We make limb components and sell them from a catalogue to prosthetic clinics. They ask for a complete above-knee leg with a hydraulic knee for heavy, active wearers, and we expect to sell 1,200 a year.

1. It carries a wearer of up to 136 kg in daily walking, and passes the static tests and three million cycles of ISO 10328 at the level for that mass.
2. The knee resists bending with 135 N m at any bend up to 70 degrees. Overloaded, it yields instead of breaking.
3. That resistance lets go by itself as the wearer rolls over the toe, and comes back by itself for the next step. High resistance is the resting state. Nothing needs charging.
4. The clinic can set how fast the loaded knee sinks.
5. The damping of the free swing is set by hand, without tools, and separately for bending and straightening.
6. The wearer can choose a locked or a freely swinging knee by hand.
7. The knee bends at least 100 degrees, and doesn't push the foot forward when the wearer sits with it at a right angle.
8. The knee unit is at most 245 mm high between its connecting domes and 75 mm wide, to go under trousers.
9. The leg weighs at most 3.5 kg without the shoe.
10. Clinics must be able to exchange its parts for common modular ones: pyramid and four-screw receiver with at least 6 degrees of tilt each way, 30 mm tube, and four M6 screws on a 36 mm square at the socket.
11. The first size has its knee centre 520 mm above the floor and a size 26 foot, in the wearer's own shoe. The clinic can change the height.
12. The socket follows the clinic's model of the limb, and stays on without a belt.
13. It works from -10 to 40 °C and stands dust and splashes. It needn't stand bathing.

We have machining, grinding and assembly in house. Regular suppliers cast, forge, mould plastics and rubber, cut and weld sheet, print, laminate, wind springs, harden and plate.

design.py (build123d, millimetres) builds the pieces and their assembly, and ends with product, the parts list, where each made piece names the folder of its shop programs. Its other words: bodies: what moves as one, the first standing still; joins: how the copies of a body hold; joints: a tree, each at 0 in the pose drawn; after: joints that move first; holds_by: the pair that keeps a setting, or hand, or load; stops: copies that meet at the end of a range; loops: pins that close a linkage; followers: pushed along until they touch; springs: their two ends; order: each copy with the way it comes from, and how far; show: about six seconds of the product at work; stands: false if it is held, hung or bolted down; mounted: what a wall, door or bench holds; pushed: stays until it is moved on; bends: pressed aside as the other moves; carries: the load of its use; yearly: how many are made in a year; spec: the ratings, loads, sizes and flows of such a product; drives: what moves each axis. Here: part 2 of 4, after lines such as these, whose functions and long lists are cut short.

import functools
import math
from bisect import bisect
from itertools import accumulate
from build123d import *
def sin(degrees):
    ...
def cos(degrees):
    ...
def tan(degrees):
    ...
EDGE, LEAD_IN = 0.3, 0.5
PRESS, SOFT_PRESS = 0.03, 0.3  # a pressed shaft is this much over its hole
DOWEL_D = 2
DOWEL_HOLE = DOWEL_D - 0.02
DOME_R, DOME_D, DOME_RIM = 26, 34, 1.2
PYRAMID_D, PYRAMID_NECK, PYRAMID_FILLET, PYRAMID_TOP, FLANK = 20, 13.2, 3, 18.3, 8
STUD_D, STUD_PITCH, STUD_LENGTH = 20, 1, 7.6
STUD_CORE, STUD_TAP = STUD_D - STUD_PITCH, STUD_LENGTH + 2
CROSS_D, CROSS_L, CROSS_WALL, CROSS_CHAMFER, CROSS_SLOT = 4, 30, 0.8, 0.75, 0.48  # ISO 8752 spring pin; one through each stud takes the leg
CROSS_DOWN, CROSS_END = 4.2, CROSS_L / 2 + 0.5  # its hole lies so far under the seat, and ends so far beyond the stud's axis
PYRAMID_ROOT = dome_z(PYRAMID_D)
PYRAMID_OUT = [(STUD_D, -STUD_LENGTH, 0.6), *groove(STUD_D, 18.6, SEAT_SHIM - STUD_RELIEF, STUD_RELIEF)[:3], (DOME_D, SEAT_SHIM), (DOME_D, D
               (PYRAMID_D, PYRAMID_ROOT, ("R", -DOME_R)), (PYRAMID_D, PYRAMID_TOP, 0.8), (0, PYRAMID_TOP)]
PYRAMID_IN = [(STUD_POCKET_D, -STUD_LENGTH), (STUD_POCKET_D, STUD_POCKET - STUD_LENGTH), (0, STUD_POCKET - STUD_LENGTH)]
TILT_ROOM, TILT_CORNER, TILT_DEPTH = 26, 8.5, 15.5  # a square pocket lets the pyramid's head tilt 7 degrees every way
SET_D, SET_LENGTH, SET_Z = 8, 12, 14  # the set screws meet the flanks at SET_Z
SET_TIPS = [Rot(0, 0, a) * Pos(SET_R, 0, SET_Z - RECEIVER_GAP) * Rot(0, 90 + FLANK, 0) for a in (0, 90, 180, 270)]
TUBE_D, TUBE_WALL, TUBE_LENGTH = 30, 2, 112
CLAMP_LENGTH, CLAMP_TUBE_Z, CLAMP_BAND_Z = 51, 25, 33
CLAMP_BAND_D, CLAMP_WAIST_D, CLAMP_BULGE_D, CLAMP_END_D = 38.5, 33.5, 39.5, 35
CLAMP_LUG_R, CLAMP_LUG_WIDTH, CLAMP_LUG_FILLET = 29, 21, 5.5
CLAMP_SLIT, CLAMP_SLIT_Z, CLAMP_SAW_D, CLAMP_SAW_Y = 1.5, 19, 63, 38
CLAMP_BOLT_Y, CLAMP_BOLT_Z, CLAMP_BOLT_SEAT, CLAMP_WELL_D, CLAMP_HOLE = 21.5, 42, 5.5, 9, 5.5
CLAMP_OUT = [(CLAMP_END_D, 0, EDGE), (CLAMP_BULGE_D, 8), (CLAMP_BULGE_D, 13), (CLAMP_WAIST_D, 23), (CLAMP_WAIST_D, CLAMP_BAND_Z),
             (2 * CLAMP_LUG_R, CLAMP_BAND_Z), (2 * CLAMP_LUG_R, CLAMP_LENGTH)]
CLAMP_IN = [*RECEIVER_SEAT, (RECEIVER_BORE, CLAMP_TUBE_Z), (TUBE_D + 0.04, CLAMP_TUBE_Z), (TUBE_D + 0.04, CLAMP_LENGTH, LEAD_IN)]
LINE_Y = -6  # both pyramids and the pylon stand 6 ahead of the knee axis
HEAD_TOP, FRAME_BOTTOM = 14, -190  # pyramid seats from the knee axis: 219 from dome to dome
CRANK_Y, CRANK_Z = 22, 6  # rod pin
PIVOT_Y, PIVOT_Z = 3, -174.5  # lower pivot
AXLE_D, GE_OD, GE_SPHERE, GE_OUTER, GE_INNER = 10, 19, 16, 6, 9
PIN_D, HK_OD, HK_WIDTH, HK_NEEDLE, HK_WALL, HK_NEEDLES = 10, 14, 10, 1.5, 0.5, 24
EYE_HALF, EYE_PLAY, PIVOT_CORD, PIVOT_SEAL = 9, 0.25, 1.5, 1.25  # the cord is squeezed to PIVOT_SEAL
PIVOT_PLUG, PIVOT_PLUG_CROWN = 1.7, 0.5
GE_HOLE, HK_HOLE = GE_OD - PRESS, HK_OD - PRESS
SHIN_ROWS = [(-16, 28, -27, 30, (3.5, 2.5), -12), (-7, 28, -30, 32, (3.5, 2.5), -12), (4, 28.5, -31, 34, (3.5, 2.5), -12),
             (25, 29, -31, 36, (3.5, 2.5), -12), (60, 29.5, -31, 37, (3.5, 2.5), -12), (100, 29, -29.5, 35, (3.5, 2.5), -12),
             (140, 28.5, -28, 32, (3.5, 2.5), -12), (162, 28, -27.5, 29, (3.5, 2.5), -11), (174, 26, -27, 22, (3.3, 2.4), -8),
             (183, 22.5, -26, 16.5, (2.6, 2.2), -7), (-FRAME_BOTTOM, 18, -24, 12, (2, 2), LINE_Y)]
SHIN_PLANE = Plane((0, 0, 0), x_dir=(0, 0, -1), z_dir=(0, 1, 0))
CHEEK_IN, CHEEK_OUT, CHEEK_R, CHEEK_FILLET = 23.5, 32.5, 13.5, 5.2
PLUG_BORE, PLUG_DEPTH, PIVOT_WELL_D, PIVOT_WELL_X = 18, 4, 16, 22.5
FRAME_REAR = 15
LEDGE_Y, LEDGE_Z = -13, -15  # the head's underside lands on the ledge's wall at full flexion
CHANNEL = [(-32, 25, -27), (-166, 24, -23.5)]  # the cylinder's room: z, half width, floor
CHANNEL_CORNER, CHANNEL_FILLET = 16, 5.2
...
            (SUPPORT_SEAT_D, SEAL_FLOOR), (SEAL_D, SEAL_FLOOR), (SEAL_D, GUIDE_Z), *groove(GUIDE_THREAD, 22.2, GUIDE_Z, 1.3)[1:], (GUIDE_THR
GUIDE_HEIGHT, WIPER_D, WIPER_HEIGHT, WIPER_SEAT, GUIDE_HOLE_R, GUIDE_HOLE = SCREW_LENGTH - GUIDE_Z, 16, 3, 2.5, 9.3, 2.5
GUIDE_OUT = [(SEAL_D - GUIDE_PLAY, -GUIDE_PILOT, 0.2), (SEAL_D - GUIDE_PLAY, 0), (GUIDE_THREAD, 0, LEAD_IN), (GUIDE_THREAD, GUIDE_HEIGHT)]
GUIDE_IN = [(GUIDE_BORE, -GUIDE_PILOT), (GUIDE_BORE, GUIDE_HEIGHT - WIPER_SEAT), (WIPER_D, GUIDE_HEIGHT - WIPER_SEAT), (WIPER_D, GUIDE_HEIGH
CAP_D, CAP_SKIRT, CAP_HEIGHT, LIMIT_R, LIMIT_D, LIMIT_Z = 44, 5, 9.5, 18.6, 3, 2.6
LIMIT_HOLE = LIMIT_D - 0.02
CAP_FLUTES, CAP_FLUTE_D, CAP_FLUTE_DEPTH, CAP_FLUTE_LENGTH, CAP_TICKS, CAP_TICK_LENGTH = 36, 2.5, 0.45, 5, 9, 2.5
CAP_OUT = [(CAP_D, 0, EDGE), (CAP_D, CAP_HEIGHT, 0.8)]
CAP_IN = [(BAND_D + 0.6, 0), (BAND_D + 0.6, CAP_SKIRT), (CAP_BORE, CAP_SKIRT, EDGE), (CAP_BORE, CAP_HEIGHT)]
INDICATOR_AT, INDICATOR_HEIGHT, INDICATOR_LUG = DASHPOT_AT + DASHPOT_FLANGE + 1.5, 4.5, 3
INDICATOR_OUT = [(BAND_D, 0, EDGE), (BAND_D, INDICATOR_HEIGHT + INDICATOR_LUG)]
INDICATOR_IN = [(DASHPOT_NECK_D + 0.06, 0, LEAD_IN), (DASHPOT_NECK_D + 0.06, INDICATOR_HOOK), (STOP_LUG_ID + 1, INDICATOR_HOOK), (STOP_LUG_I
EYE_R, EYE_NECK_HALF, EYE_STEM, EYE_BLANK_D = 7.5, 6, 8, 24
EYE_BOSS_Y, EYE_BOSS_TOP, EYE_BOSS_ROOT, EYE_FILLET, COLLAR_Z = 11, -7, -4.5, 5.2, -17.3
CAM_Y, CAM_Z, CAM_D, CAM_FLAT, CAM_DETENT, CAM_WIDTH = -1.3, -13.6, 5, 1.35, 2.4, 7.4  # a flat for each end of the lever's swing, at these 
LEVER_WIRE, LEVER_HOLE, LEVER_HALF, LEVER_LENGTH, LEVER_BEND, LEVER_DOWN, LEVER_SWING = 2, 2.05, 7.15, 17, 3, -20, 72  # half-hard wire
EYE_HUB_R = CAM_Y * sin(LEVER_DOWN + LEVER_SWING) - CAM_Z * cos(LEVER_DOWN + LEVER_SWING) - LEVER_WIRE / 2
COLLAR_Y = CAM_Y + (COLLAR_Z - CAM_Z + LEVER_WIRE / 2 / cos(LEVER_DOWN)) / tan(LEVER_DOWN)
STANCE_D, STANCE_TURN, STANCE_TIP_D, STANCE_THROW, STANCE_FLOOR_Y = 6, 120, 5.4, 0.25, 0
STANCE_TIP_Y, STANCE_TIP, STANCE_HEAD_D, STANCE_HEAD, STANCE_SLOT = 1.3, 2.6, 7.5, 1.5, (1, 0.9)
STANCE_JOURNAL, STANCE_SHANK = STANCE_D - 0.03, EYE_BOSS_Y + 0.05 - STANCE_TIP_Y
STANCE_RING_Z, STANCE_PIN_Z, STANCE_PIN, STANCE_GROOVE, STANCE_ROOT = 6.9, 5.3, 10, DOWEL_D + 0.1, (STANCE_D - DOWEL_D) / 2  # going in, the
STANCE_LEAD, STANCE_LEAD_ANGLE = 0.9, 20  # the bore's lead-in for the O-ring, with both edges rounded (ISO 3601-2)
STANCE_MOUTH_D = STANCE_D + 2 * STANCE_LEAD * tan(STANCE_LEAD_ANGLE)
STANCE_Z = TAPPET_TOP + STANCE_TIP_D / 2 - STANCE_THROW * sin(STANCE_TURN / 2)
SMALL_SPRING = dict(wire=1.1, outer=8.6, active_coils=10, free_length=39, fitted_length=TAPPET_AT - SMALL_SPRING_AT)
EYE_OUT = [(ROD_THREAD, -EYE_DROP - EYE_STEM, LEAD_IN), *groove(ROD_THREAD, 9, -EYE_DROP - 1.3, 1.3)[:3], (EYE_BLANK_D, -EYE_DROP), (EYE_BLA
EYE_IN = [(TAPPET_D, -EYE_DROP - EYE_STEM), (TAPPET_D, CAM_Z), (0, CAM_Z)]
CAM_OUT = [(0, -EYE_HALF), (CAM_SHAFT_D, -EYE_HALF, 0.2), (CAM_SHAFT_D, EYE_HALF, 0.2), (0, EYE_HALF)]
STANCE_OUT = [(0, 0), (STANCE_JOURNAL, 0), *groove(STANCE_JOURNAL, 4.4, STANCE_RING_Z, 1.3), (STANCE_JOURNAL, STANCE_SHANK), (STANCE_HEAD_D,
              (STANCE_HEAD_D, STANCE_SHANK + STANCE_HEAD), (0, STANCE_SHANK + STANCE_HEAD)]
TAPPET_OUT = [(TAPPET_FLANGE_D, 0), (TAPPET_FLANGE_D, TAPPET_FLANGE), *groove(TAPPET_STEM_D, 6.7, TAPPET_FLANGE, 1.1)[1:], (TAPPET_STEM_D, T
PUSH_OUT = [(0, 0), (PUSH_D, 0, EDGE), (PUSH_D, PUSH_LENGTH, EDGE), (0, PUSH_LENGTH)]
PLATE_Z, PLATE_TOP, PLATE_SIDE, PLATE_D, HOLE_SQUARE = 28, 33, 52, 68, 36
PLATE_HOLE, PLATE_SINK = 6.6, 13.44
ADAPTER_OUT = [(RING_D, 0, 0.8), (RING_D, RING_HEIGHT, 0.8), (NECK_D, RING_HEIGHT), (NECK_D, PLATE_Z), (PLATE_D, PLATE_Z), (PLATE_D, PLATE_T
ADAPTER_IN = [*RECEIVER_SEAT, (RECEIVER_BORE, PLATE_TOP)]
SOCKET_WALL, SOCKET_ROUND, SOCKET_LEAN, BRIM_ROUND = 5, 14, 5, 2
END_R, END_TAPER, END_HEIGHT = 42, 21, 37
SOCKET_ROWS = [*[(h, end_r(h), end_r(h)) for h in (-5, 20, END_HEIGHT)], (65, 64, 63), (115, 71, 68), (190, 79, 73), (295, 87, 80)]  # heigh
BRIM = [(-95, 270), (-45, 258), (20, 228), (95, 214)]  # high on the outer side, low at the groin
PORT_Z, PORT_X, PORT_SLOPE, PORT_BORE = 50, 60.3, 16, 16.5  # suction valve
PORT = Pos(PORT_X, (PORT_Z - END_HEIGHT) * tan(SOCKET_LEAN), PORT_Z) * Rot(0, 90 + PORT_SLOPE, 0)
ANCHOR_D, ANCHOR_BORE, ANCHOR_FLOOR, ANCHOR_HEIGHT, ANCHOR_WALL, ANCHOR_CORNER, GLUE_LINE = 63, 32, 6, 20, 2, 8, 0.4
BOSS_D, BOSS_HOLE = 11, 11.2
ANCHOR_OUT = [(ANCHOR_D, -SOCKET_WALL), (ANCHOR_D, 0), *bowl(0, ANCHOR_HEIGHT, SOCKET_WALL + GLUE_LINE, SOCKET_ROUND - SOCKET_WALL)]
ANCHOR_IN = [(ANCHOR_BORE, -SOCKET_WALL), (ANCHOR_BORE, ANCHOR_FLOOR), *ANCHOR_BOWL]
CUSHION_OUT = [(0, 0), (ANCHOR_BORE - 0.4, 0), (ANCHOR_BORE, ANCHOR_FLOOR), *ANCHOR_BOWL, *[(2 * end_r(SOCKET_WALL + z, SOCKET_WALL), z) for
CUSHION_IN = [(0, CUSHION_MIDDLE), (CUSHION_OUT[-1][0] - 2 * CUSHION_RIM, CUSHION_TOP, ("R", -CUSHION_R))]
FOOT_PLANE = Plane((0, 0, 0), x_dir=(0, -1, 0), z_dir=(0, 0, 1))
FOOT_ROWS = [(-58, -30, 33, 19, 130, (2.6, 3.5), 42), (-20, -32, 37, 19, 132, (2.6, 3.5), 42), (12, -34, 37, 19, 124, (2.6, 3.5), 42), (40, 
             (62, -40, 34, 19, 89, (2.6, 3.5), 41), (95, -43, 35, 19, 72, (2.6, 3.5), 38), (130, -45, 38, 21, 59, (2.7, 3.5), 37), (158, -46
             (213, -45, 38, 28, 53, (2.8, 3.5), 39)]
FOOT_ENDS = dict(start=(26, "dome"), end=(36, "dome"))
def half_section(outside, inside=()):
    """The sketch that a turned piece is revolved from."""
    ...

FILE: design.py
def section(x, y0, y1, z0, z1, n, mid, slope):
    """The outline across X at x: y0 to y1 wide at height mid, z0 to z1 high. n: 2 an ellipse, 6 nearly square. Both halves lean in from mid by slope."""
    y, half, edges = (y0 + y1) / 2, (y1 - y0) / 2, []
    for high, power in zip((z1 - mid, z0 - mid), n):
        lean = min(slope * abs(high), 0.6 * half)
        turns = [k * math.pi / 400 for k in range(401)]
        rise = [abs(math.sin(t)) ** (2 / power) if 0 < k < 400 else 0 for k, t in enumerate(turns)]
        fine = [Vector(x, y + (half - lean * r) * math.copysign(abs(math.cos(t)) ** (2 / power), math.cos(t)), mid + high * r) for t, r in zip(turns, rise)]
        run = [0, *accumulate((b - a).length for a, b in zip(fine, fine[1:]))]
        spots = [(bisect(run, s := run[-1] * k / 12) - 1, s) for k in range(1, 12)]
        points = [fine[0], *(fine[i] + (fine[i + 1] - fine[i]) * ((s - run[i]) / (run[i + 1] - run[i])) for i, s in spots), fine[-1]]
        ways = [Vector(0, -lean, way * high).normalized() * (run[-1] / 12) for way in (1, -1)]
        edges.append(Edge.make_spline(points, ways, parameters=list(range(13)), scale=False))
    return Wire(edges)


def rounded(row, depth, how):
    """Rows that close an end over depth, as a "dome" or as a barrel about "z"."""
    x, y0, y1, z0, z1, n, mid = row
    y, out = (y0 + y1) / 2, []
    for f in (0.12, 0.2, 0.3, 0.4, 0.5, 0.6, 0.7, 0.8, 0.87, 0.93, 0.97, 0.99, 1):
        fz = f if how == "dome" else 1 - (1 - f) ** 4 * 0.2
        out.append((x + depth * (1 - math.sqrt(1 - f * f)), y + (y0 - y) * f, y + (y1 - y) * f, mid + (z0 - mid) * fz, mid + (z1 - mid) * fz, n, mid))
    return out


def even(rows):
    """Rows at even steps, on curves that pass through the given ones and never overshoot them."""
    flat = [(*r[:5], *(r[5] if isinstance(r[5], tuple) else (r[5], r[5])), r[6]) for r in rows]
    steps = [math.hypot(b[0] - a[0], max(abs(v - u) for u, v in zip(a[1:5], b[1:5]))) for a, b in zip(flat, flat[1:])]
    rates = [[(v - u) / h for u, v in zip(a, b)] for a, b, h in zip(flat, flat[1:], steps)]
    slopes = [rates[0], *([2 * p * q / (p + q) if p * q > 0 else 0 for p, q in zip(a, b)] for a, b in zip(rates, rates[1:])), rates[-1]]
    out, count = [], min(max(round(sum(steps) / 12), 24), 36)
    for i in range(count):
        s, k = i * sum(steps) / (count - 1), 0
        while k < len(steps) - 1 and s > steps[k]:
            s, k = s - steps[k], k + 1
        t, h = s / steps[k], steps[k]
        r = [(1 + 2 * t) * (1 - t) ** 2 * a + t * (1 - t) ** 2 * h * p + t * t * (3 - 2 * t) * b + t * t * (t - 1) * h * q for a, b, p, q in zip(flat[k], flat[k + 1], slopes[k], slopes[k + 1])]
        out.append((*r[:5], (r[5], r[6]), r[7]))
    return out


def body(rows, at, wall=0.0, start=None, end=None, draft=1):
    """A smooth solid along X of the plane at, through rows (x, y0, y1, z0, z1, n, mid). wall moves its skin in, or out if negative."""
    if wall:
        near = lambda k: (rows[max(k - 1, 0)], rows[min(k + 1, len(rows) - 1)])
        slope = lambda k, i: (near(k)[1][i] - near(k)[0][i]) / (near(k)[1][0] - near(k)[0][0])
        rows = [(r[0], *(r[i] + wall * math.hypot(1, slope(k, i)) * (1 if i % 2 else -1) for i in range(1, 5)), *r[5:]) for k, r in enumerate(rows)]
    if start:
        rows = rounded((rows[0][0] + wall, *rows[0][1:]), start[0] - wall, start[1]) + rows[1:]
    if end:
        rows = rows[:-1] + rounded((rows[-1][0] - wall, *rows[-1][1:]), wall - end[0], end[1])[::-1]
    return Solid.make_loft([at * section(*r, tan(draft)) for r in even(rows)])


@functools.cache
def shin(over=0.0):
    """The knee's skin: the frame's outside, or the face of a cover that lies over it."""
    return body([(d, -w, w, front, rear, n, mid) for d, w, front, rear, n, mid in SHIN_ROWS], SHIN_PLANE, -over)


@functools.cache
def last(over=0.0):
    """The foot's skin, or that of what is worn over it."""
    return body(FOOT_ROWS, FOOT_PLANE, -over, **FOOT_ENDS)


def shin_point(start, way):
    """Where a line from outside first meets the frame's skin."""
    hits = [p for face in shin().faces() for p, _ in face.find_intersection_points(Axis(start, way))]
    return min(hits, key=lambda p: (p - Vector(start)).length)


def side_slab(line, z_far):
    """All that lies between a curve in the side view and the level z_far."""
    with BuildPart() as slab:
        with BuildSketch(Plane.YZ):
            with BuildLine():
                Spline(*line)
                Polyline(line[-1], (line[-1][0], z_far), (line[0][0], z_far), line[0])
            make_face()
        extrude(amount=100, both=True)
    return slab.part


def sector(plane, middle, angle, radius):
    """A wedge from the axis, angle wide about the direction middle."""
    with BuildSketch(plane) as sketch:
        Polygon((0, 0), *[(radius * cos(middle + a), radius * sin(middle + a)) for a in (-angle / 2, angle / 2)], align=None)
    return sketch.sketch


def flutes(plane, d, cutter, depth, angles):
    """Circles that bite depth into the diameter d: ticks, notches and grips."""
    r = d / 2 + cutter / 2 - depth
    with BuildSketch(plane) as sketch:
        with Locations(*[(r * cos(a), r * sin(a)) for a in angles]):
            Circle(cutter / 2)
    return sketch.sketch


UP = (Align.CENTER, Align.CENTER, Align.MIN)
DOWN = (Align.CENTER, Align.CENTER, Align.MAX)
TO_X, TO_MINUS_X, TO_Y, TO_MINUS_Y, OVER = Rot(0, 90, 0), Rot(0, -90, 0), Rot(-90, 0, 0), Rot(90, 0, 0), Rot(0, 180, 0)  # where a piece's z points
SIDES = (TO_X, TO_MINUS_X)


def lead_in(d):
    """The chamfer at the mouth of a bore."""
    return Solid.make_cone(d / 2 - EDGE, d / 2 + EDGE, 2 * EDGE, Plane.XY.offset(-2 * EDGE))


def cross_hole(place, way):
    """The hole of a pyramid's spring pin, drilled from the side that way turns z to."""
    return place * Pos(0, 0, -CROSS_DOWN) * way * Pos(0, 0, -CROSS_END) * Solid.make_cylinder(CROSS_D / 2, 2 * CROSS_L)


# ---------------------------------------------------------------- Knee
def channel():
    """The cylinder's room in the frame, open to the rear."""
    with BuildPart() as room:
        for z, half, floor in CHANNEL:
            with BuildSketch(Plane.XY.offset(z)) as outline:
                with Locations((0, floor)):
                    Rectangle(2 * half, 70, align=(Align.CENTER, Align.MIN))
                fillet(outline.vertices().group_by(Axis.Y)[0], CHANNEL_CORNER)
        loft(ruled=True)
        ends = [e for e in room.edges() if e.bounding_box().size.Z < 0.01 and e.center().Y < 30]
        fillet(ends, CHANNEL_FILLET)
    return room.part


@functools.cache
def make_frame():
    with BuildPart() as frame:
        add(shin())
        with BuildSketch(Plane.YZ) as side:
            Polygon((-CHEEK_R, 0), (-CHEEK_R, LEDGE_Z), (-40, LEDGE_Z), (-40, FRAME_BOTTOM - 1), (FRAME_REAR, FRAME_BOTTOM - 1), (FRAME_REAR, 2 * LEDGE_Z), (CHEEK_R, 0), align=None)
            fillet(side.vertices().sort_by_distance((-CHEEK_R, LEDGE_Z, 0))[0], CHEEK_FILLET)
            Circle(CHEEK_R)
        extrude(amount=40, both=True, mode=Mode.INTERSECT)
        with BuildSketch(Plane.YZ):  # the round bosses on the axis
            Circle(CHEEK_R)
        extrude(amount=CHEEK_OUT, both=True)
        with Locations((0, 0, LEDGE_Z)):  # the head's bay, and the way of its lugs behind the ledge
            Box(2 * CHEEK_IN, 90, 40, align=UP, mode=Mode.SUBTRACT)
        with Locations((0, LEDGE_Y, CHANNEL[0][0] - 2 * CHANNEL_FILLET)):
            Box(2 * CHEEK_IN, 40, 50, align=(Align.CENTER, Align.MIN, Align.MIN), mode=Mode.SUBTRACT)
        add(channel(), mode=Mode.SUBTRACT)
        with BuildSketch(Plane.XZ.offset(-FORK_FLOOR)):  # fork for the cylinder's bottom cap
            with Locations((0, FORK_BOTTOM)):
                RectangleRounded(2 * FORK_HALF, 32, FORK_CORNER, align=(Align.CENTER, Align.MIN))
        extrude(amount=-40, mode=Mode.SUBTRACT)
        with BuildSketch(Plane.YZ):  # axle, needle bearings, threads for the rear cover
            Circle(AXLE_D / 2)
            with Locations((PIVOT_Y, PIVOT_Z)):
                Circle(HK_HOLE / 2)
            with Locations(*COVER_SCREWS):
                Circle(COVER_THREAD / 2)
        extrude(amount=40, both=True, mode=Mode.SUBTRACT)
        with Locations(*[side * Pos(0, 0, CHEEK_OUT) for side in SIDES]):
            Cylinder(PLUG_BORE / 2, PLUG_DEPTH, align=DOWN, mode=Mode.SUBTRACT)
            add(lead_in(PLUG_BORE), mode=Mode.SUBTRACT)
        with Locations(*[Pos(0, PIVOT_Y, PIVOT_Z) * side * Pos(0, 0, PIVOT_WELL_X) for side in SIDES]):
            Cylinder(PIVOT_WELL_D / 2, 10, align=UP, mode=Mode.SUBTRACT)
            add(lead_in(HK_HOLE), mode=Mode.SUBTRACT)
        with Locations(*[side * Pos(0, 0, CHEEK_OUT - PLUG_DEPTH) for side in SIDES]):
            add(lead_in(AXLE_D), mode=Mode.SUBTRACT)
        with Locations(*[Pos(x, 0, z) * TO_Y for x, z in PEGS]):
            Cylinder(PEG_D / 2, 40, align=DOWN, mode=Mode.SUBTRACT)
        with BuildSketch(Plane.XY.offset(LEDGE_Z)):  # pockets of the extension stops
            with Locations(*[(x, STOP_Y) for x in (-STOP_X, STOP_X)]):
                SlotCenterToCenter(STOP_SPAN, STOP_D)
        extrude(amount=-STOP_POCKET, mode=Mode.SUBTRACT)
        with Locations((0, LINE_Y, FRAME_BOTTOM)):
            Cylinder(STUD_D / 2, STUD_TAP + 1, align=UP, mode=Mode.SUBTRACT)
            Cylinder(STUD_CORE / 2, STUD_TAP + 3, align=UP, mode=Mode.SUBTRACT)
        add(cross_hole(Pos(0, LINE_Y, FRAME_BOTTOM) * OVER, TO_Y), mode=Mode.SUBTRACT)
    return frame.part


def head_outline():
    """The head from the side: hub, and the lugs for the rod pin."""
    lean = math.degrees(math.atan2(CRANK_Z, CRANK_Y) - math.acos((HUB_R - LUG_UNDER) / math.hypot(CRANK_Y, CRANK_Z)))
    y, z = CRANK_Y - (LUG_R - LUG_UNDER) * cos(lean), CRANK_Z - (LUG_R - LUG_UNDER) * sin(lean)
    with BuildSketch(Plane.YZ) as side:
        with BuildLine():
            lug = CenterArc((y, z), LUG_R, lean, 180 - math.degrees(math.asin((HEAD_TOP - z) / LUG_R)) - lean)
            hub = CenterArc((0, 0), HUB_R, 180, 180 + lean)
            Polyline(lug @ 1, (-HUB_R, HEAD_TOP), hub @ 0)
            Line(hub @ 1, lug @ 0)
        make_face()
        fillet(side.vertices().sort_by_distance(lug @ 1)[0], LUG_FILLET)
    return side.sketch


def nose_outline():
    with BuildSketch(Plane.YZ) as side:
        Circle(NOSE_R)
        Polygon((NOSE_FACE, nose_z(NOSE_FACE)), (LEDGE_Y, nose_z(LEDGE_Y)), (0, -HUB_R), (0, HEAD_TOP), (NOSE_FACE, HEAD_TOP), align=None, mode=Mode.INTERSECT)
    return side.sketch


@functools.cache
def make_knee_head():
    with BuildPart() as head:
        extrude(head_outline(), amount=HEAD_HALF, both=True)
        extrude(nose_outline(), amount=NOSE_HALF, both=True)
        with Locations((0, LUG_ROOT, 0)):
            Box(LUG_GAP, 30, 50, align=(Align.CENTER, Align.MIN, Align.CENTER), mode=Mode.SUBTRACT)
        with BuildSketch(Plane.YZ):
            Circle(HEAD_BORE / 2)
            with Locations((CRANK_Y, CRANK_Z)):
                Circle(HK_HOLE / 2)
        extrude(amount=HEAD_HALF, both=True, mode=Mode.SUBTRACT)
        with Locations(*[side * Pos(0, 0, HEAD_HALF) for side in SIDES]):
            Cylinder(GE_HOLE / 2, HEAD_HALF - GE_SEAT, align=DOWN, mode=Mode.SUBTRACT)
            add(lead_in(GE_HOLE), mode=Mode.SUBTRACT)
        with Locations(*[Pos(0, CRANK_Y, CRANK_Z) * side * Pos(0, 0, HEAD_HALF) for side in SIDES]):
            add(lead_in(HK_HOLE), mode=Mode.SUBTRACT)
        with Locations((0, LINE_Y, HEAD_TOP)):  # the pyramid's thread, tapped right through
            Cylinder(STUD_D / 2, HEAD_TOP - LEDGE_Z, align=DOWN, mode=Mode.SUBTRACT)
        with Locations(Pos(0, LINE_Y, HEAD_TOP - CROSS_DOWN) * TO_Y):  # its spring pin
            Cylinder(CROSS_D / 2, 2 * CROSS_L, mode=Mode.SUBTRACT)
        with Locations(Pos(0, LINE_Y, BALL_SCREW_Z) * TO_MINUS_Y):
            Cylinder(BALL_THREAD / 2, 30, align=UP, mode=Mode.SUBTRACT)
    return head.part


def ball_solid(crown, top, bottom, rear, edge=0.0):
    """A crowned barrel about the knee axis, cut off above, below and behind, with draft."""
    reach, lean = BALL_R + 1, tan(BALL_DRAFT)
    with BuildPart() as solid:
        with BuildSketch(Plane.XZ):
            with BuildLine():
                Spline(*[(-x, -r) for x, r in crown[:0:-1]], *[(x, -r) for x, r in crown])
                Polyline((crown[-1][0], -crown[-1][1]), (crown[-1][0], 0), (-crown[-1][0], 0), (-crown[-1][0], -crown[-1][1]))
            make_face()
        revolve(axis=Axis.X)
        split(bisect_by=Plane((0, -reach, top), z_dir=(0, -lean, 1)), keep=Keep.BOTTOM)
        if edge:
            fillet(solid.faces().filter_by(GeomType.PLANE).sort_by(Axis.Z)[-1].edges(), edge)
        with BuildSketch(Plane.YZ):
            Polygon((rear, bottom - (reach + rear) * lean), (rear, reach), (-reach, reach), (-reach, bottom), align=None)
        extrude(amount=reach, both=True, mode=Mode.INTERSECT)
    return solid.part


def ball_outside():
    with BuildPart() as outside:
        add(ball_solid(BALL_CROWN, BALL_TOP, BALL_BOTTOM, BALL_REAR, 1.5))
        with Locations(Pos(0, BALL_SCREW_SEAT, BALL_SCREW_Z) * TO_MINUS_Y):
            Cone(BALL_WELL_D / 2, BALL_WELL_D / 2 + 0.2, 6, align=UP, mode=Mode.SUBTRACT)
    return outside.part


def ball_inside():
    with BuildPart() as room:
        add(ball_solid(BALL_ROOM, BALL_TOP - BALL_WALL, BALL_BOTTOM - 3, BALL_REAR + 1, 0.6))
        with Locations(Pos(0, NOSE_FACE, BALL_SCREW_Z) * TO_MINUS_Y):  # boss for the screw
            Cone(BALL_WELL_D / 2 + 1.7, BALL_WELL_D / 2 + 1.9, 6, align=UP, mode=Mode.SUBTRACT)
        with Locations(Pos(0, NOSE_FACE + 1, BALL_SCREW_Z) * TO_MINUS_Y):
            Cylinder(2.2, NOSE_FACE + 1 - BALL_SCREW_SEAT, align=UP)
        with BuildSketch(Plane.XY.offset(BALL_TOP - BALL_WALL - 1)) as notch:
            half = NOSE_HALF + BALL_PLAY
            Polygon((-half, BALL_NOTCH_Y), (half, BALL_NOTCH_Y), (half + 0.2, BALL_REAR + 1), (-half - 0.2, BALL_REAR + 1), align=None)
            fillet(notch.vertices().group_by(Axis.Y)[0], EDGE)
        extrude(amount=5)
    return room.part


@functools.cache
def make_knee_ball():
    with BuildPart() as ball:
        add(ball_outside())
        add(ball_inside(), mode=Mode.SUBTRACT)
    return ball.part


@functools.cache
def make_pyramid():
    top_half = PYRAMID_NECK / 2 + (PYRAMID_TOP - PYRAMID_ROOT) * tan(FLANK)
    with BuildPart() as pyramid:
        revolve(half_section(PYRAMID_OUT, PYRAMID_IN), Axis.Z)
        for turn in (0, 90, 180, 270):
            with BuildSketch(Plane.XZ.rotated((0, 0, turn))) as flank:
                Polygon((PYRAMID_NECK / 2, PYRAMID_ROOT), (DOME_D, PYRAMID_ROOT), (DOME_D, PYRAMID_TOP), (top_half, PYRAMID_TOP), align=None)
                fillet(flank.vertices().sort_by(Axis.X)[0], PYRAMID_FILLET)
            extrude(amount=DOME_D, both=True, mode=Mode.SUBTRACT)
        with Locations(Pos(0, 0, -CROSS_DOWN) * TO_Y):
            Cylinder(CROSS_D / 2, CROSS_L, mode=Mode.SUBTRACT)
    return pyramid.part


def make_knee_axle():
    with BuildPart() as axle:
        revolve(half_section(AXLE_OUT), Axis.Z)
        with Locations(Pos(0, 0, AXLE_LENGTH / 2), Pos(0, 0, -AXLE_LENGTH / 2) * OVER):
            Cylinder(2.5, AXLE_TAP, align=DOWN, mode=Mode.SUBTRACT)
        Cylinder(AXLE_BORE / 2, AXLE_LENGTH, mode=Mode.SUBTRACT)
    return axle.part


def make_axle_spacer():
    with BuildPart() as spacer:
        revolve(half_section(SPACER_OUT, SPACER_IN), Axis.Z)
    return spacer.part


def make_pivot_pin():
    with BuildPart() as pin:
        revolve(half_section(PIN_OUT), Axis.Z)
        with Locations((0, PIN_FLAT, 0)):
            Box(PIN_D, PIN_D, PIN_FLAT_LENGTH, align=(Align.CENTER, Align.MIN, Align.CENTER), mode=Mode.SUBTRACT)
    return pin.part


def make_extension_stop():
    """Shore 55 D; light wearers get a softer grade. Its foot grips the pocket, and its post has room to bulge there. The two give a degree for 11 N m;
    at HYPER they are squeezed by a tenth, and the nose lands on the ledge, which takes the rest of the toe-off."""
    with BuildPart() as stop:
        with BuildSketch():
            SlotCenterToCenter(STOP_SPAN, STOP_D + SOFT_PRESS)
        extrude(amount=STOP_FOOT)
        chamfer(stop.edges().group_by(Axis.Z)[0], LEAD_IN)
        with BuildSketch(Plane.XY.offset(STOP_FOOT)):
            SlotCenterToCenter(STOP_SPAN, STOP_POST_D)
        extrude(amount=STOP_HEIGHT - STOP_FOOT, taper=STOP_DRAFT)
    return stop.part


def make_side_plug():
    with BuildPart() as plug:
        Cone(PLUG_D / 2, PLUG_D / 2 - 0.2, PLUG_TOP, align=UP)
        fillet(plug.edges().filter_by(GeomType.CIRCLE).sort_by(Axis.Z)[-1], 0.8)
        Cylinder(PLUG_BORE / 2 - 0.05, PLUG_SKIRT, align=DOWN)
        with Locations((0, 0, -PLUG_SKIRT)):  # the ring that grips the bore
            Cylinder((PLUG_BORE + SOFT_PRESS) / 2, PLUG_RING, align=UP)
        chamfer(plug.edges().filter_by(GeomType.CIRCLE).sort_by(Axis.Z)[0], EDGE)
        Cone(PLUG_BORE / 2 - PLUG_WALL + 0.1, PLUG_BORE / 2 - PLUG_WALL, PLUG_SKIRT, align=DOWN, mode=Mode.SUBTRACT)
        fillet(plug.faces().filter_by(Axis.Z).sort_by_distance((0, 0, 0))[0].edges(), 0.4)
    return plug.part


def make_pivot_plug():
    with BuildPart() as plug:
        revolve(half_section([(0, -PIVOT_PLUG), (HK_HOLE + SOFT_PRESS, -PIVOT_PLUG, EDGE), (HK_HOLE + SOFT_PRESS, 0), (HK_HOLE - PIVOT_PLUG_CROWN, PIVOT_PLUG_CROWN), (0, PIVOT_PLUG_CROWN)]), Axis.Z)
    return plug.part

def pad_outline():
    """What the front cover takes of the skin: a tongue, two wings and a tail, their edges square to the skin."""
    edges = [Edge.make_spline([Vector(p) for p in [(-a, z) for a, z in half[:0:-1]] + half]).positions([k / 60 for k in range(61)]) for half in (PAD_TONGUE, PAD_TAIL)]
    with BuildPart() as outline:
        for reach in (-PAD_REAR, 40):
            with BuildSketch(Plane.XZ.offset(reach)):
                with BuildLine():
                    top, bottom = [Edge.make_spline([Vector(reach * tan(p.X), p.Y) for p in edge], parameters=list(range(len(edge)))) for edge in edges]
                    add([top, bottom])
                    Line(top @ 0, bottom @ 0)
                    Line(top @ 1, bottom @ 1)
                make_face()
        loft(ruled=True)
    return outline.part


def pegs():
    """They are cored, so that they give and the face doesn't sink."""
    (high, _, deep), (low, _, shallow) = CHANNEL
    d = PEG_D + SOFT_PRESS
    with BuildPart() as pins:
        for x, z in PEGS:
            face = shin_point((x, -60, z), (0, 1, 0)).Y
            wall = deep + (shallow - deep) * (z - high) / (low - high) + EDGE - face
            end = [(d, PEG_DEPTH, LEAD_IN)] if z > high else [(d, wall), (PEG_D + 2 * BARB, wall), (PEG_D - BARB, wall + BARB_LENGTH)]
            peg = revolve(half_section([(0, -1), (d, -1), *end], [(0, 0.2), (PEG_CORE, 0.2), (PEG_CORE, end[-1][1])]), Axis.Z, mode=Mode.PRIVATE)
            with Locations(Pos(x, face, z) * TO_Y):
                add(peg)
    return pins.part


@functools.cache
def make_front_cover():
    with BuildPart() as cover:
        add(shin(COVER_PLAY + COVER_WALL))
        add(pad_outline(), mode=Mode.INTERSECT)
        add(shin(COVER_PLAY), mode=Mode.SUBTRACT)
        add(pegs())
    return cover.part


def rear_outline():
    """What the rear cover takes of the skin: its wings from the side, less the opening behind."""
    with BuildPart() as outline:
        with BuildSketch(Plane.YZ) as side:
            with BuildLine():
                Spline(*REAR_SIDE, tangents=((0, -1), (1, 0)))
                Polyline(REAR_SIDE[-1], (50, REAR_BOTTOM), (50, WINDOW_BOTTOM), (FRAME_REAR + 2, WING_TOP), (FRAME_REAR + 2, REAR_TOP), (REAR_FRONT, REAR_TOP), REAR_SIDE[0])
            make_face()
            fillet(side.vertices().group_by(Axis.Y)[-1], 4)
            fillet(side.vertices().sort_by_distance((FRAME_REAR + 2, WING_TOP, 0))[0], 15)
        extrude(amount=50, both=True)
        with BuildSketch(Plane.XZ):
            with Locations((0, WINDOW_BOTTOM)):
                RectangleRounded(2 * WINDOW_HALF, 120, WINDOW_HALF - 2, align=(Align.CENTER, Align.MIN))
        extrude(amount=60, both=True, mode=Mode.SUBTRACT)
    return outline.part


@functools.cache
def cover_seats():
    """Where the heads of the rear cover's screws lie, just under its face."""
    return [Pos(0, y, z) * side * Pos(0, 0, round(shin_point((60, y, z), (-1, 0, 0)).X + REAR_WALL, 1)) for side in SIDES for y, z in COVER_SCREWS]


@functools.cache
def make_rear_cover():
    with BuildPart() as cover:
        add(shin(COVER_PLAY + REAR_WALL))
        add(rear_outline(), mode=Mode.INTERSECT)
        add(shin(COVER_PLAY), mode=Mode.SUBTRACT)
        with Locations(*cover_seats()):
            CounterSinkHole(COVER_HOLE / 2, COVER_SINK / 2, 2 * REAR_WALL, 90)
    return cover.part


# ---------------------------------------------------------------- Cylinder
SCALE_ANGLES = [90 + SCALE_STEP * (k - (SCALE_TICKS - 1) / 2) for k in range(SCALE_TICKS)]
CAP_TICK_ANGLES = [90 + SWING_TURN * (k / (CAP_TICKS - 1) - 0.5) for k in range(CAP_TICKS)]


def lug_angle(pin_d, radius):
    """The width of a lug that leaves the cap's pin its free turn."""
    return 360 - SWING_TURN - 2 * math.degrees(math.asin(pin_d / 2 / radius))


def make_housing():
    with BuildPart() as housing:
        revolve(half_section(HOUSING_OUT, HOUSING_IN), Axis.Z)
        extrude(flutes(Plane.XY.offset(HOUSING_LENGTH), BAND_D, TICK_D, TICK_DEPTH, SCALE_ANGLES), -SCALE_LENGTH, mode=Mode.SUBTRACT)  # extension scale
    return housing.part


def end_outline():
    """The bottom cap from the side: eye, and the rib that stiffens its floor and takes the fill screw."""
    with BuildSketch(Plane.YZ) as side:
        Polygon((-END_EYE_R, 0), (END_EYE_R, 0), (END_EYE_R, FILL_Z), (RIB_REAR, FILL_Z), (RIB_REAR, END_UNDER), (END_D, END_UNDER), (END_D, END_TOP),
                (-END_D, END_TOP), (-END_D, END_UNDER), (RIB_FRONT, END_UNDER), (RIB_FRONT, FILL_Z), (-END_EYE_R, FILL_Z), align=None)
        Circle(END_EYE_R)
    return side.sketch


def make_bottom_cap():
    with BuildPart() as cap:
        revolve(half_section(END_OUT, END_IN), Axis.Z)
        extrude(end_outline(), amount=END_D, both=True, mode=Mode.INTERSECT)
        with Locations(*[(s * (RIB_HALF + 10), 0, END_UNDER) for s in (-1, 1)]):
            Box(20, END_D, 20, align=DOWN, mode=Mode.SUBTRACT)
        Cylinder(PIN_D / 2, END_D, rotation=(0, 90, 0), mode=Mode.SUBTRACT)
        with Locations(TO_Y):  # grub screw of the pivot pin
            Cylinder(PIN_GRUB / 2, END_EYE_R + 1, align=UP, mode=Mode.SUBTRACT)
        with Locations((FILL_X, FILL_Y, FILL_Z)):
            Cylinder(1.5, HOUSING_AT - FILL_Z, align=UP, mode=Mode.SUBTRACT)
    return cap.part


def make_stance_piston():
    with BuildPart() as piston:
        revolve(half_section(PISTON_OUT, PISTON_IN), Axis.Z)
        with BuildSketch(Plane.YZ):  # oil windows; their lower edge meters the notches
            with Locations((0, PISTON_HEIGHT)):
                SlotOverall(CAGE_WINDOW, CAGE_WINDOW_HEIGHT, align=(Align.CENTER, Align.MIN))
            with Locations((0, (PISTON_HEIGHT + 1 + CAGE_KEYWAY_TOP) / 2)):  # keyways of the pendulum's pin
                SlotOverall(CAGE_KEYWAY_TOP - PISTON_HEIGHT - 1, CAGE_KEYWAY, rotation=90)
        extrude(amount=CAGE_D, both=True, mode=Mode.SUBTRACT)
        with BuildSketch(Plane.XZ.offset(-SEAT_BORE / 2 + 0.5)):  # the counterweight's slot; its floor stops the finger, should a jolt throw it
            with Locations((0, sum(CAGE_SLOT_Z) / 2)):
                RectangleRounded(CAGE_SLOT, CAGE_SLOT_Z[1] - CAGE_SLOT_Z[0], CAGE_SLOT_CORNER)
        extrude(amount=-BORE / 2, mode=Mode.SUBTRACT)
        with Locations(Pos(WEIGHT_PIN_FACE, WEIGHT_Y, WEIGHT_Z) * TO_X):  # spot face and hole of its pin
            Cylinder(WEIGHT_PIN_SPOT / 2, CAGE_D, align=UP, mode=Mode.SUBTRACT)
            Cylinder(DOWEL_HOLE / 2, CAGE_D, align=DOWN, mode=Mode.SUBTRACT)
        with Locations((0, RELIEF_Y, CAGE_TOP)):  # relief valve: thread, room of ball and spring, seat and outlet
            Cylinder(RELIEF_THREAD / 2, RELIEF_TAP, align=DOWN, mode=Mode.SUBTRACT)
            Cylinder(RELIEF_BORE / 2, CAGE_TOP - RELIEF_FLOOR, align=DOWN, mode=Mode.SUBTRACT)
            Cylinder(RELIEF_SEAT_D / 2, CAGE_TOP - PISTON_RECESS, align=DOWN, mode=Mode.SUBTRACT)
        with Locations(Pos(0, RELIEF_Y, RELIEF_OUTLET_Z) * TO_MINUS_Y):
            Cylinder(RELIEF_OUTLET_D / 2, CAGE_D, align=UP, mode=Mode.SUBTRACT)
    return piston.part


INSERT_PORT_ANGLES = [360 / INSERT_PORTS * (k + 0.5) for k in range(INSERT_PORTS)]


def make_control_insert():
    with BuildPart() as insert:
        revolve(half_section(INSERT_OUT, INSERT_IN), Axis.Z)
        with PolarLocations(INSERT_PORT_R, INSERT_PORTS, INSERT_PORT_ANGLES[0]):
            Cylinder(INSERT_PORT_D / 2, INSERT_HEAD, align=UP, mode=Mode.SUBTRACT)
        for side in (1, -1):  # the notches face the piston's windows
            with BuildSketch(Plane.YZ.offset(side * (SEAT_BORE / 2 - NOTCH_DEPTH))):
                SlotOverall(2 * NOTCH_LENGTH, NOTCH_WIDTH, rotation=90)
            extrude(amount=side * 2 * NOTCH_DEPTH, mode=Mode.SUBTRACT)
        Cylinder(STEM_GUIDE_D / 2, STEM_GUIDE, align=UP, mode=Mode.SUBTRACT)  # guide of the valve's stem
        with BuildSketch(Plane.XZ):
            with Locations((0, sum(INSERT_SLOT_Z) / 2)):
                SlotOverall(INSERT_SLOT_Z[1] - INSERT_SLOT_Z[0], INSERT_SLOT, rotation=90)
            with Locations((0, INSERT_SLOT_Z[1] - INSERT_SLOT / 2)):  # a cut across its top makes the roof flat
                SlotCenterToCenter(INSERT_SLOT, INSERT_SLOT)
        extrude(amount=STEM_BORE, both=True, mode=Mode.SUBTRACT)
        with Locations(Pos(0, 0, PENDULUM_Z) * TO_X):
            Cylinder(DOWEL_HOLE / 2, SEAT_BORE, mode=Mode.SUBTRACT)
    return insert.part


def make_pendulum():
    """Freed, its bob falls and swings the toe back over the valve's stem. Its centre of mass lies about level with the pin, so the shank's swing doesn't move it."""
    ramp = math.degrees(TOOTH / TOE_R)
    tip, root, tooth = [(-r * sin(TOE_REST + a), -r * cos(TOE_REST + a)) for r, a in ((TOE_R - TOOTH, TOE_SPAN), (TOE_R - TOOTH, ramp), (TOE_R, 0))]
    ear = (EAR_REAR * cos(PENDULUM_SWING) + EAR_RISE * sin(PENDULUM_SWING), EAR_RISE * cos(PENDULUM_SWING) - EAR_REAR * sin(PENDULUM_SWING))
    with BuildPart() as pendulum:
        with BuildSketch():
            with BuildLine():
                RadiusArc(tip, root, TOOTH - TOE_R)
                horn = CenterArc((HORN_Y, HORN_Z), HORN_R, HORN_ARC[0], HORN_ARC[1] - HORN_ARC[0])
                Polyline(root, tooth, (-TOE_ROOT, -2 * TOE_ROOT), (TOE_ROOT, -2 * TOE_ROOT), horn @ 0)
                Polyline(horn @ 1, HORN_ROOT, EAR_ROOT, ear, (-EAR_FRONT, EAR_RISE), (-BOB_REACH, EAR_RISE), (-BOB_REACH, EAR_RISE - BOB_HEIGHT),
                         (-EAR_ROOT[0], EAR_ROOT[1]), (-HORN_ROOT[0], HORN_ROOT[1]), tip)
            make_face()
            Circle(PENDULUM_HUB)
            Circle(ROCKER_BORE / 2, mode=Mode.SUBTRACT)
        extrude(amount=PENDULUM_THICKNESS / 2, both=True)
    return pendulum.part


def face_point(z):
    """The counterweight's face at that height over its pin. It is a tangent of the pendulum's horn."""
    horn_z = INSERT_AT + PENDULUM_Z + HORN_Z - PISTON_AT - WEIGHT_Z
    return HORN_Y - WEIGHT_Y + HORN_R / cos(FACE_LEAN) - (z - horn_z) * tan(FACE_LEAN), z


def make_counterweight():
    """Its face holds the pendulum back with six times the pendulum's own moment; the dashpot's rim tips it by the finger."""
    low, top = [face_point(z) for z in FACE_Z]
    with BuildPart() as weight:
        with BuildSketch():
            Polygon(top, low, (low[0], WEIGHT_UNDER), (0, FINGER_ROOT), (FINGER_REACH, FINGER_TIP), (FINGER_REACH, FINGER_TOP), (0, FINGER_TOP), (0, WEIGHT_HUB),
                    (top[0] + WEIGHT_CROWN, top[1]), align=None)
            Circle(WEIGHT_HUB)
            Circle(ROCKER_BORE / 2, mode=Mode.SUBTRACT)
        extrude(amount=WEIGHT_THICKNESS / 2, both=True)
    return weight.part


def make_stance_valve():
    with BuildPart() as valve:
        revolve(half_section(VALVE_OUT), Axis.Z)
    return valve.part


def make_valve_spring():
    """An open ring that snaps into the piston. The open valve lies on its tongue, which bends only in free swing, when it clamps the valve against the pendulum."""
    with BuildPart() as leaf:
        with BuildSketch():
            Circle(LEAF_D / 2)
            Circle(LEAF_D / 2 - LEAF_RIM, mode=Mode.SUBTRACT)
            Rectangle(LEAF_D, LEAF_GAP, align=(Align.MIN, Align.CENTER), mode=Mode.SUBTRACT)
            Rectangle((LEAF_D - LEAF_RIM) / 2, LEAF_TONGUE, align=(Align.MAX, Align.CENTER))
            Circle(LEAF_PAD_D / 2)
        extrude(amount=LEAF_THICKNESS)
    return leaf.part


def make_push_rod():
    with BuildPart() as rod:
        revolve(half_section(PUSH_OUT), Axis.Z)
    return rod.part


def make_tappet():
    with BuildPart() as tappet:
        revolve(half_section(TAPPET_OUT, PUSH_SOCKET), Axis.Z)
    return tappet.part


def make_piston_rod():
    with BuildPart() as rod:
        revolve(half_section(ROD_OUT, ROD_IN), Axis.Z)
        with Locations(*[(0, 0, s - ROD_AT) for s in SNAP_RINGS_AT]):
            Torus(6, SNAP_WIRE / 2, mode=Mode.SUBTRACT)
    return rod.part


def make_swing_piston():
    with BuildPart() as piston:
        revolve(half_section(SWING_PISTON_OUT, SWING_PISTON_IN), Axis.Z)
    return piston.part


def make_dashpot():
    lug = sector(Plane.XY, 90, 360 - EXTENSION_TURN - lug_angle(LIMIT_D, LIMIT_R), DASHPOT_NECK_D)
    with BuildPart() as dashpot:
        revolve(half_section(DASHPOT_OUT, DASHPOT_IN), Axis.Z)
        with BuildSketch(Plane.XY.offset(DASHPOT_LENGTH)):  # the rim is cut down but for the lug that ends the indicator's turn
            Circle(DASHPOT_NECK_D)
            add(lug, mode=Mode.SUBTRACT)
        extrude(amount=STOP_LUG, mode=Mode.SUBTRACT)
        with BuildSketch(Plane.XY.offset(RIM_STEP)) as step:
            Circle(DASHPOT_NECK_D / 2)
            Circle(RIM_D / 2, mode=Mode.SUBTRACT)
            add(lug, mode=Mode.SUBTRACT)
            fillet(step.vertices().filter_by(lambda v: v.Y > 0).sort_by(Axis.Y)[:2], RIM_CORNER)
        extrude(amount=DASHPOT_LENGTH - RIM_STEP, mode=Mode.SUBTRACT)
        with Locations((0, 0, DASHPOT_SNAP_Z)):
            Torus(DASHPOT_STEP_D / 2, SNAP_WIRE / 2, mode=Mode.SUBTRACT)
        with Locations((0, 0, DASHPOT_SKIRT)), PolarLocations(RETURN_PORT_R, 2):  # to the accumulator's oil
            Cylinder(SMALL_HOLE / 2, DASHPOT_FLOOR - DASHPOT_SKIRT, align=UP, mode=Mode.SUBTRACT)
        with Locations((0, 0, DASHPOT_BOSS)), PolarLocations(VENT_R, 2):  # for a pin spanner; they vent the spring's room
            Cylinder(SMALL_HOLE / 2, DASHPOT_LENGTH - DASHPOT_BOSS, align=UP, mode=Mode.SUBTRACT)
    return dashpot.part


def make_dashpot_snap_ring():
    """The chamfer of the accumulator's stop ring holds it in its groove."""
    return snap_ring(DASHPOT_STEP_D)


def make_accumulator_stop():
    with BuildPart() as ring:
        revolve(half_section(REST_OUT, REST_IN), Axis.Z)
    return ring.part


def make_accumulator_seal():
    return u_cup(DASHPOT_D, RING_BORE, RING_SEAL_HEIGHT)


def make_accumulator_piston():
    with BuildPart() as piston:
        revolve(half_section(ACCUMULATOR_OUT, ACCUMULATOR_IN), Axis.Z)
    return piston.part


def coil(spring):
    with BuildPart() as tube:
        with BuildSketch():
            Circle(spring["outer"] / 2)
            Circle(spring["outer"] / 2 - spring["wire"], mode=Mode.SUBTRACT)
        extrude(amount=spring["fitted_length"])
    return tube.part


def make_accumulator_spring():
    return coil(BIG_SPRING)


def make_insert_spring():
    return coil(SMALL_SPRING)


def make_relief_spring():
    return coil(RELIEF_SPRING)


def make_control_bushing():
    with BuildPart() as bushing:
        revolve(half_section(BUSHING_OUT, BUSHING_IN), Axis.Z)
        with BuildSketch(Plane.XY.offset(BUSHING_LENGTH)):  # the rim is cut down but for the lug that the drive pin drags
            Circle(CONE_D / 2)
            add(sector(Plane.XY, -90, lug_angle(DOWEL_D, DRIVE_PIN_R), CONE_D), mode=Mode.SUBTRACT)
        extrude(amount=BUSHING_LUG, mode=Mode.SUBTRACT)
        for side, (low, high), ports in ((1, FLEXION_OILWAY, FLEXION_PORTS), (-1, EXTENSION_OILWAY, EXTENSION_PORTS)):
            with BuildSketch(Plane.XZ.offset(-side * OILWAY_FLOOR)):
                with Locations((0, (low + high) / 2)):
                    SlotOverall(high - low, OILWAY_WIDTH, rotation=90)
            extrude(amount=-side * 2, mode=Mode.SUBTRACT)
            with BuildSketch(Plane.XZ):
                for x, z, d in ports:
                    with Locations((x, z)):
                        Circle(d / 2)
            extrude(amount=-side * CONE_D, mode=Mode.SUBTRACT)
    return bushing.part


def make_control_sleeve():
    with BuildPart() as sleeve:
        revolve(half_section(SLEEVE_OUT, SLEEVE_IN), Axis.Z)
    return sleeve.part


def make_support_ring():
    with BuildPart() as ring:
        revolve(half_section(SUPPORT_OUT, SUPPORT_IN), Axis.Z)
    return ring.part


def make_check_valve():
    with BuildPart() as valve:
        revolve(half_section(CHECK_OUT, CHECK_IN), Axis.Z)
    return valve.part


def make_swing_screw():
    with BuildPart() as screw:
        revolve(half_section(SCREW_OUT, SCREW_IN), Axis.Z)
        with Locations((0, 0, SCREW_UNDER)), PolarLocations(DRIVE_PIN_R, DRIVE_HOLES):
            Cylinder(DOWEL_HOLE / 2, SEAL_FLOOR - SCREW_UNDER, align=UP, mode=Mode.SUBTRACT)
    return screw.part


def make_rod_guide():
    with BuildPart() as guide:
        revolve(half_section(GUIDE_OUT, GUIDE_IN), Axis.Z)
        with Locations((0, 0, GUIDE_HEIGHT)), PolarLocations(GUIDE_HOLE_R, 2):  # for a pin spanner
            Cylinder(SMALL_HOLE / 2, GUIDE_HOLE, align=DOWN, mode=Mode.SUBTRACT)
    return guide.part


CAP_FLUTE_ANGLES = [360 / CAP_FLUTES * (k + 0.5) for k in range(CAP_FLUTES)]

def make_swing_cap():
    with BuildPart() as cap:
        revolve(half_section(CAP_OUT, CAP_IN), Axis.Z)
        extrude(flutes(Plane.XY.offset(CAP_HEIGHT), CAP_D, CAP_FLUTE_D, CAP_FLUTE_DEPTH, CAP_FLUTE_ANGLES), -CAP_FLUTE_LENGTH, mode=Mode.SUBTRACT)
        extrude(flutes(Plane.XY, CAP_D, TICK_D, TICK_DEPTH, CAP_TICK_ANGLES), CAP_TICK_LENGTH, mode=Mode.SUBTRACT)  # flexion scale
        with Locations((0, LIMIT_R, CAP_SKIRT)):
            Cylinder(LIMIT_HOLE / 2, CAP_HEIGHT - CAP_SKIRT, align=UP, mode=Mode.SUBTRACT)
    return cap.part


def make_indicator_ring():
    with BuildPart() as ring:
        revolve(half_section(INDICATOR_OUT, INDICATOR_IN), Axis.Z)
        with BuildSketch(Plane.XY.offset(INDICATOR_HEIGHT)):  # the rim is cut down but for the lug that the limit pin drags
            Circle(BAND_D)
            add(sector(Plane.XY, -90, lug_angle(LIMIT_D, LIMIT_R), BAND_D), mode=Mode.SUBTRACT)
        extrude(amount=INDICATOR_LUG, mode=Mode.SUBTRACT)
        extrude(flutes(Plane.XY, BAND_D, TICK_D, TICK_DEPTH, [90]), INDICATOR_HEIGHT, mode=Mode.SUBTRACT)  # the mark
    return ring.part


def make_rod_eye():
    with BuildPart() as eye:
        with BuildSketch(Plane.YZ) as neck:  # neck, with the stance screw's boss
            Polygon((-EYE_R, 0), (-EYE_R, -EYE_DROP), (EYE_BOSS_Y, -EYE_DROP), (EYE_BOSS_Y, EYE_BOSS_TOP), (EYE_R, EYE_BOSS_ROOT), (EYE_R, 0), align=None)
            fillet(neck.vertices().sort_by_distance((EYE_R, EYE_BOSS_ROOT, 0))[0], EYE_FILLET)
            Circle(EYE_R)
        extrude(amount=EYE_NECK_HALF, both=True)
        with BuildSketch(Plane.YZ):  # hub and collar; they stop the lever
            Circle(EYE_HUB_R)
            with Locations((-EYE_R, -EYE_DROP)):
                Rectangle(EYE_R + COLLAR_Y, EYE_DROP + COLLAR_Z, align=(Align.MIN, Align.MIN))
        extrude(amount=EYE_HALF, both=True)
        with Locations((0, 0, -EYE_DROP)):
            Cylinder(ROD_THREAD / 2, EYE_STEM, align=DOWN)
        revolve(half_section(EYE_OUT, EYE_IN), Axis.Z, mode=Mode.INTERSECT)
        with BuildSketch(Plane.YZ):
            Circle(PIN_D / 2)
            with Locations((CAM_Y, CAM_Z)):
                Circle(CAM_D / 2)
            with Locations((STANCE_TIP_Y + STANCE_PIN_Z, STANCE_Z + STANCE_D / 2)):
                Circle(DOWEL_HOLE / 2)
        extrude(amount=EYE_HALF, both=True, mode=Mode.SUBTRACT)
        with Locations(Pos(0, STANCE_FLOOR_Y, STANCE_Z) * TO_Y):
            Cylinder(STANCE_D / 2, 2 * EYE_BOSS_Y, align=UP, mode=Mode.SUBTRACT)
        with Locations(Pos(0, EYE_BOSS_Y, STANCE_Z) * TO_Y):  # lead-in for the stance screw's O-ring
            Cone(STANCE_D / 2, STANCE_MOUTH_D / 2, STANCE_LEAD, align=DOWN, mode=Mode.SUBTRACT)
        fillet(eye.faces().filter_by(GeomType.CONE).sort_by(Axis.Y)[-1].edges().filter_by(GeomType.CIRCLE), EDGE)
        with Locations(TO_Y):  # grub screw of the pivot pin
            Cylinder(PIN_GRUB / 2, EYE_R, align=UP, mode=Mode.SUBTRACT)
    return eye.part


def make_selector_shaft():
    """The deep flat lies over the tappet while the lever is down. Raised, with 11 N, it pushes the insert down by CAM_LIFT and shuts the notches,
    and the tappet drops onto the shallow flat, which holds the lever against 6 N."""
    with BuildPart() as shaft:
        revolve(half_section(CAM_OUT), Axis.Z)
        with Locations(Pos(0, -CAM_FLAT, 0), Rot(0, 0, -LEVER_SWING) * Pos(0, -CAM_DETENT, 0)):
            Box(CAM_D, CAM_D, CAM_WIDTH, align=(Align.CENTER, Align.MAX, Align.CENTER), mode=Mode.SUBTRACT)
        with Locations(*[Pos(0, 0, z) * Rot(0, 0, LEVER_DOWN) * TO_X for z in (-LEVER_HALF, LEVER_HALF)]):
            Cylinder(LEVER_HOLE / 2, 2 * CAM_D, mode=Mode.SUBTRACT)
    return shaft.part


def make_mode_lever():
    with BuildPart() as lever:
        with BuildLine() as path:
            FilletPolyline((-LEVER_HALF, -CAM_D / 2), (-LEVER_HALF, LEVER_LENGTH), (LEVER_HALF, LEVER_LENGTH), (LEVER_HALF, -CAM_D / 2), radius=LEVER_BEND)
        with BuildSketch(Plane(path.line @ 0, z_dir=path.line % 0)):
            Circle(LEVER_WIRE / 2)
        sweep()
    return lever.part


STANCE_GROOVE_ANGLES = [-90 - STANCE_TURN / 2, -90 + STANCE_TURN / 2]


def make_stance_screw():
    with BuildPart() as screw:
        revolve(half_section(STANCE_OUT), Axis.Z)
        with BuildSketch():  # the eccentric tip
            Circle(STANCE_D)
            with Locations((STANCE_THROW, 0)):
                Circle(STANCE_TIP_D / 2, mode=Mode.SUBTRACT)
        extrude(amount=STANCE_TIP, mode=Mode.SUBTRACT)
        with BuildSketch(Plane.XY.offset(STANCE_PIN_Z)):  # the pin's groove: two flats, and the round between them
            with PolarLocations(STANCE_ROOT, 2, STANCE_GROOVE_ANGLES[0], 2 * STANCE_TURN):
                Rectangle(STANCE_D, STANCE_D, align=(Align.MIN, Align.CENTER))
            add(sector(Plane.XY, sum(STANCE_GROOVE_ANGLES) / 2, STANCE_TURN, 2 * STANCE_D))
            Circle(STANCE_ROOT, mode=Mode.SUBTRACT)
        extrude(amount=STANCE_GROOVE / 2, both=True, mode=Mode.SUBTRACT)
        with Locations((0, 0, STANCE_SHANK + STANCE_HEAD)):
            Box(2 * STANCE_HEAD_D, *STANCE_SLOT, align=DOWN, mode=Mode.SUBTRACT)
    return screw.part


# ---------------------------------------------------------------- Socket, pylon and foot
def tilt_room():
    with BuildPart() as room:
        with BuildSketch():
            RectangleRounded(TILT_ROOM, TILT_ROOM, TILT_CORNER)
        extrude(amount=TILT_DEPTH)
    return room.part


def band_outline():
    with BuildSketch() as band:
        Circle(CLAMP_BAND_D / 2)
        Rectangle(CLAMP_LUG_WIDTH, CLAMP_LUG_R + 5, align=(Align.CENTER, Align.MIN))
        fillet(band.vertices().filter_by_position(Axis.Y, 1, CLAMP_BAND_D / 2), CLAMP_LUG_FILLET)
        Circle(CLAMP_LUG_R, mode=Mode.INTERSECT)
    return band.sketch


@functools.cache
def make_tube_clamp():
    with BuildPart() as clamp:
        Cylinder(CLAMP_BULGE_D, CLAMP_BAND_Z, align=UP)
        extrude(Pos(0, 0, CLAMP_BAND_Z) * band_outline(), CLAMP_LENGTH - CLAMP_BAND_Z)
        revolve(half_section(CLAMP_OUT, CLAMP_IN), Axis.Z, mode=Mode.INTERSECT)
        add(tilt_room(), mode=Mode.SUBTRACT)
        with BuildSketch(Plane.YZ):  # the slit runs out as the saw leaves it
            with Locations((CLAMP_SAW_Y, CLAMP_SLIT_Z)):
                SlotOverall(2 * CLAMP_SAW_D, CLAMP_SAW_D, rotation=90, align=(Align.MIN, Align.CENTER))
        extrude(amount=CLAMP_SLIT / 2, both=True, mode=Mode.SUBTRACT)
        with Locations(Pos(CLAMP_BOLT_SEAT, CLAMP_BOLT_Y, CLAMP_BOLT_Z) * TO_X):
            Cylinder(CLAMP_WELL_D / 2, CLAMP_LUG_WIDTH, align=UP, mode=Mode.SUBTRACT)
            Cylinder(CLAMP_HOLE / 2, CLAMP_BOLT_SEAT, align=DOWN, mode=Mode.SUBTRACT)
            Cylinder(2.5, 2 * CLAMP_LUG_WIDTH, align=DOWN, mode=Mode.SUBTRACT)
        with Locations(*SET_TIPS):
            Cylinder(SET_D / 2, 2 * SET_LENGTH, align=UP, mode=Mode.SUBTRACT)
    return clamp.part


def make_pylon():
    with BuildPart() as tube:
        with BuildSketch():
            Circle(TUBE_D / 2)
            Circle(TUBE_D / 2 - TUBE_WALL, mode=Mode.SUBTRACT)
        extrude(amount=TUBE_LENGTH)
    return tube.part


def make_socket_adapter():
    with BuildPart() as adapter:
        revolve(half_section(ADAPTER_OUT, ADAPTER_IN), Axis.Z)
        Box(PLATE_SIDE, PLATE_SIDE, PLATE_TOP, align=UP, mode=Mode.INTERSECT)
        add(tilt_room(), mode=Mode.SUBTRACT)
        with Locations(Pos(0, 0, PLATE_Z) * OVER), GridLocations(HOLE_SQUARE, HOLE_SQUARE, 2, 2):
            CounterSinkHole(PLATE_HOLE / 2, PLATE_SINK / 2, PLATE_TOP - PLATE_Z, 90)
        with Locations(*SET_TIPS):
            Cylinder(SET_D / 2, 2 * SET_LENGTH, align=UP, mode=Mode.SUBTRACT)
    return adapter.part


def make_anchor_plate():
    with BuildPart() as cup:
        revolve(half_section(ANCHOR_OUT, ANCHOR_IN), Axis.Z)
        with BuildSketch():  # the underside is cut away but for four bosses
            Circle(ANCHOR_D)
            with GridLocations(HOLE_SQUARE, HOLE_SQUARE, 2, 2):
                Circle(BOSS_D / 2, mode=Mode.SUBTRACT)
        extrude(amount=-SOCKET_WALL, mode=Mode.SUBTRACT)
        with GridLocations(HOLE_SQUARE, HOLE_SQUARE, 2, 2):
            Cylinder(3, 2 * ANCHOR_HEIGHT, mode=Mode.SUBTRACT)
    return cup.part


def make_end_pad():
    """Closed-cell foam. It covers the anchor and its screws, so that the limb meets a smooth bowl."""
    with BuildPart() as pad:
        revolve(half_section(CUSHION_OUT, CUSHION_IN), Axis.Z)
    return pad.part


def fullness(height):
    """The socket's section is round at its end and squarer toward the brim."""
    return 2 + max(height - END_HEIGHT, 0) / 750


def socket_lean(height):
    """How far behind the adapter the middle of the socket's section lies."""
    return max(height - END_HEIGHT, 0) * tan(SOCKET_LEAN)


def limb(wall):
    """The socket's outside, or with its wall taken off, the model of the limb that it is formed over."""
    upright = Plane((0, 0, 0), x_dir=(0, 0, 1), z_dir=(0, 1, 0))
    rows = [(h, -w, w, socket_lean(h) - d, socket_lean(h) + d, fullness(h), socket_lean(h)) for h, w, d in SOCKET_ROWS]
    with BuildPart() as model:
        add(body(rows, upright, wall, draft=0))
        split(bisect_by=Plane.XY.offset(wall))
        fillet(model.faces().sort_by(Axis.Z)[0].edges(), SOCKET_ROUND - wall)
    return model.part


@functools.cache
def make_socket():
    with BuildPart() as socket:
        add(limb(0))
        add(limb(SOCKET_WALL), mode=Mode.SUBTRACT)
        with BuildSketch(Plane.XZ):
            with BuildLine():
                Spline(*BRIM)
                Polyline(BRIM[-1], (BRIM[-1][0], 300), (BRIM[0][0], 300), BRIM[0])
            make_face()
        extrude(amount=120, both=True, mode=Mode.SUBTRACT)
        fillet(socket.faces().filter_by(GeomType.EXTRUSION).edges(), BRIM_ROUND)
        with Locations(PORT):
            Cylinder(PORT_BORE / 2, 4 * SOCKET_WALL, mode=Mode.SUBTRACT)
        with GridLocations(HOLE_SQUARE, HOLE_SQUARE, 2, 2):
            Cylinder(BOSS_HOLE / 2, SOCKET_WALL, align=UP, mode=Mode.SUBTRACT)
    return socket.part
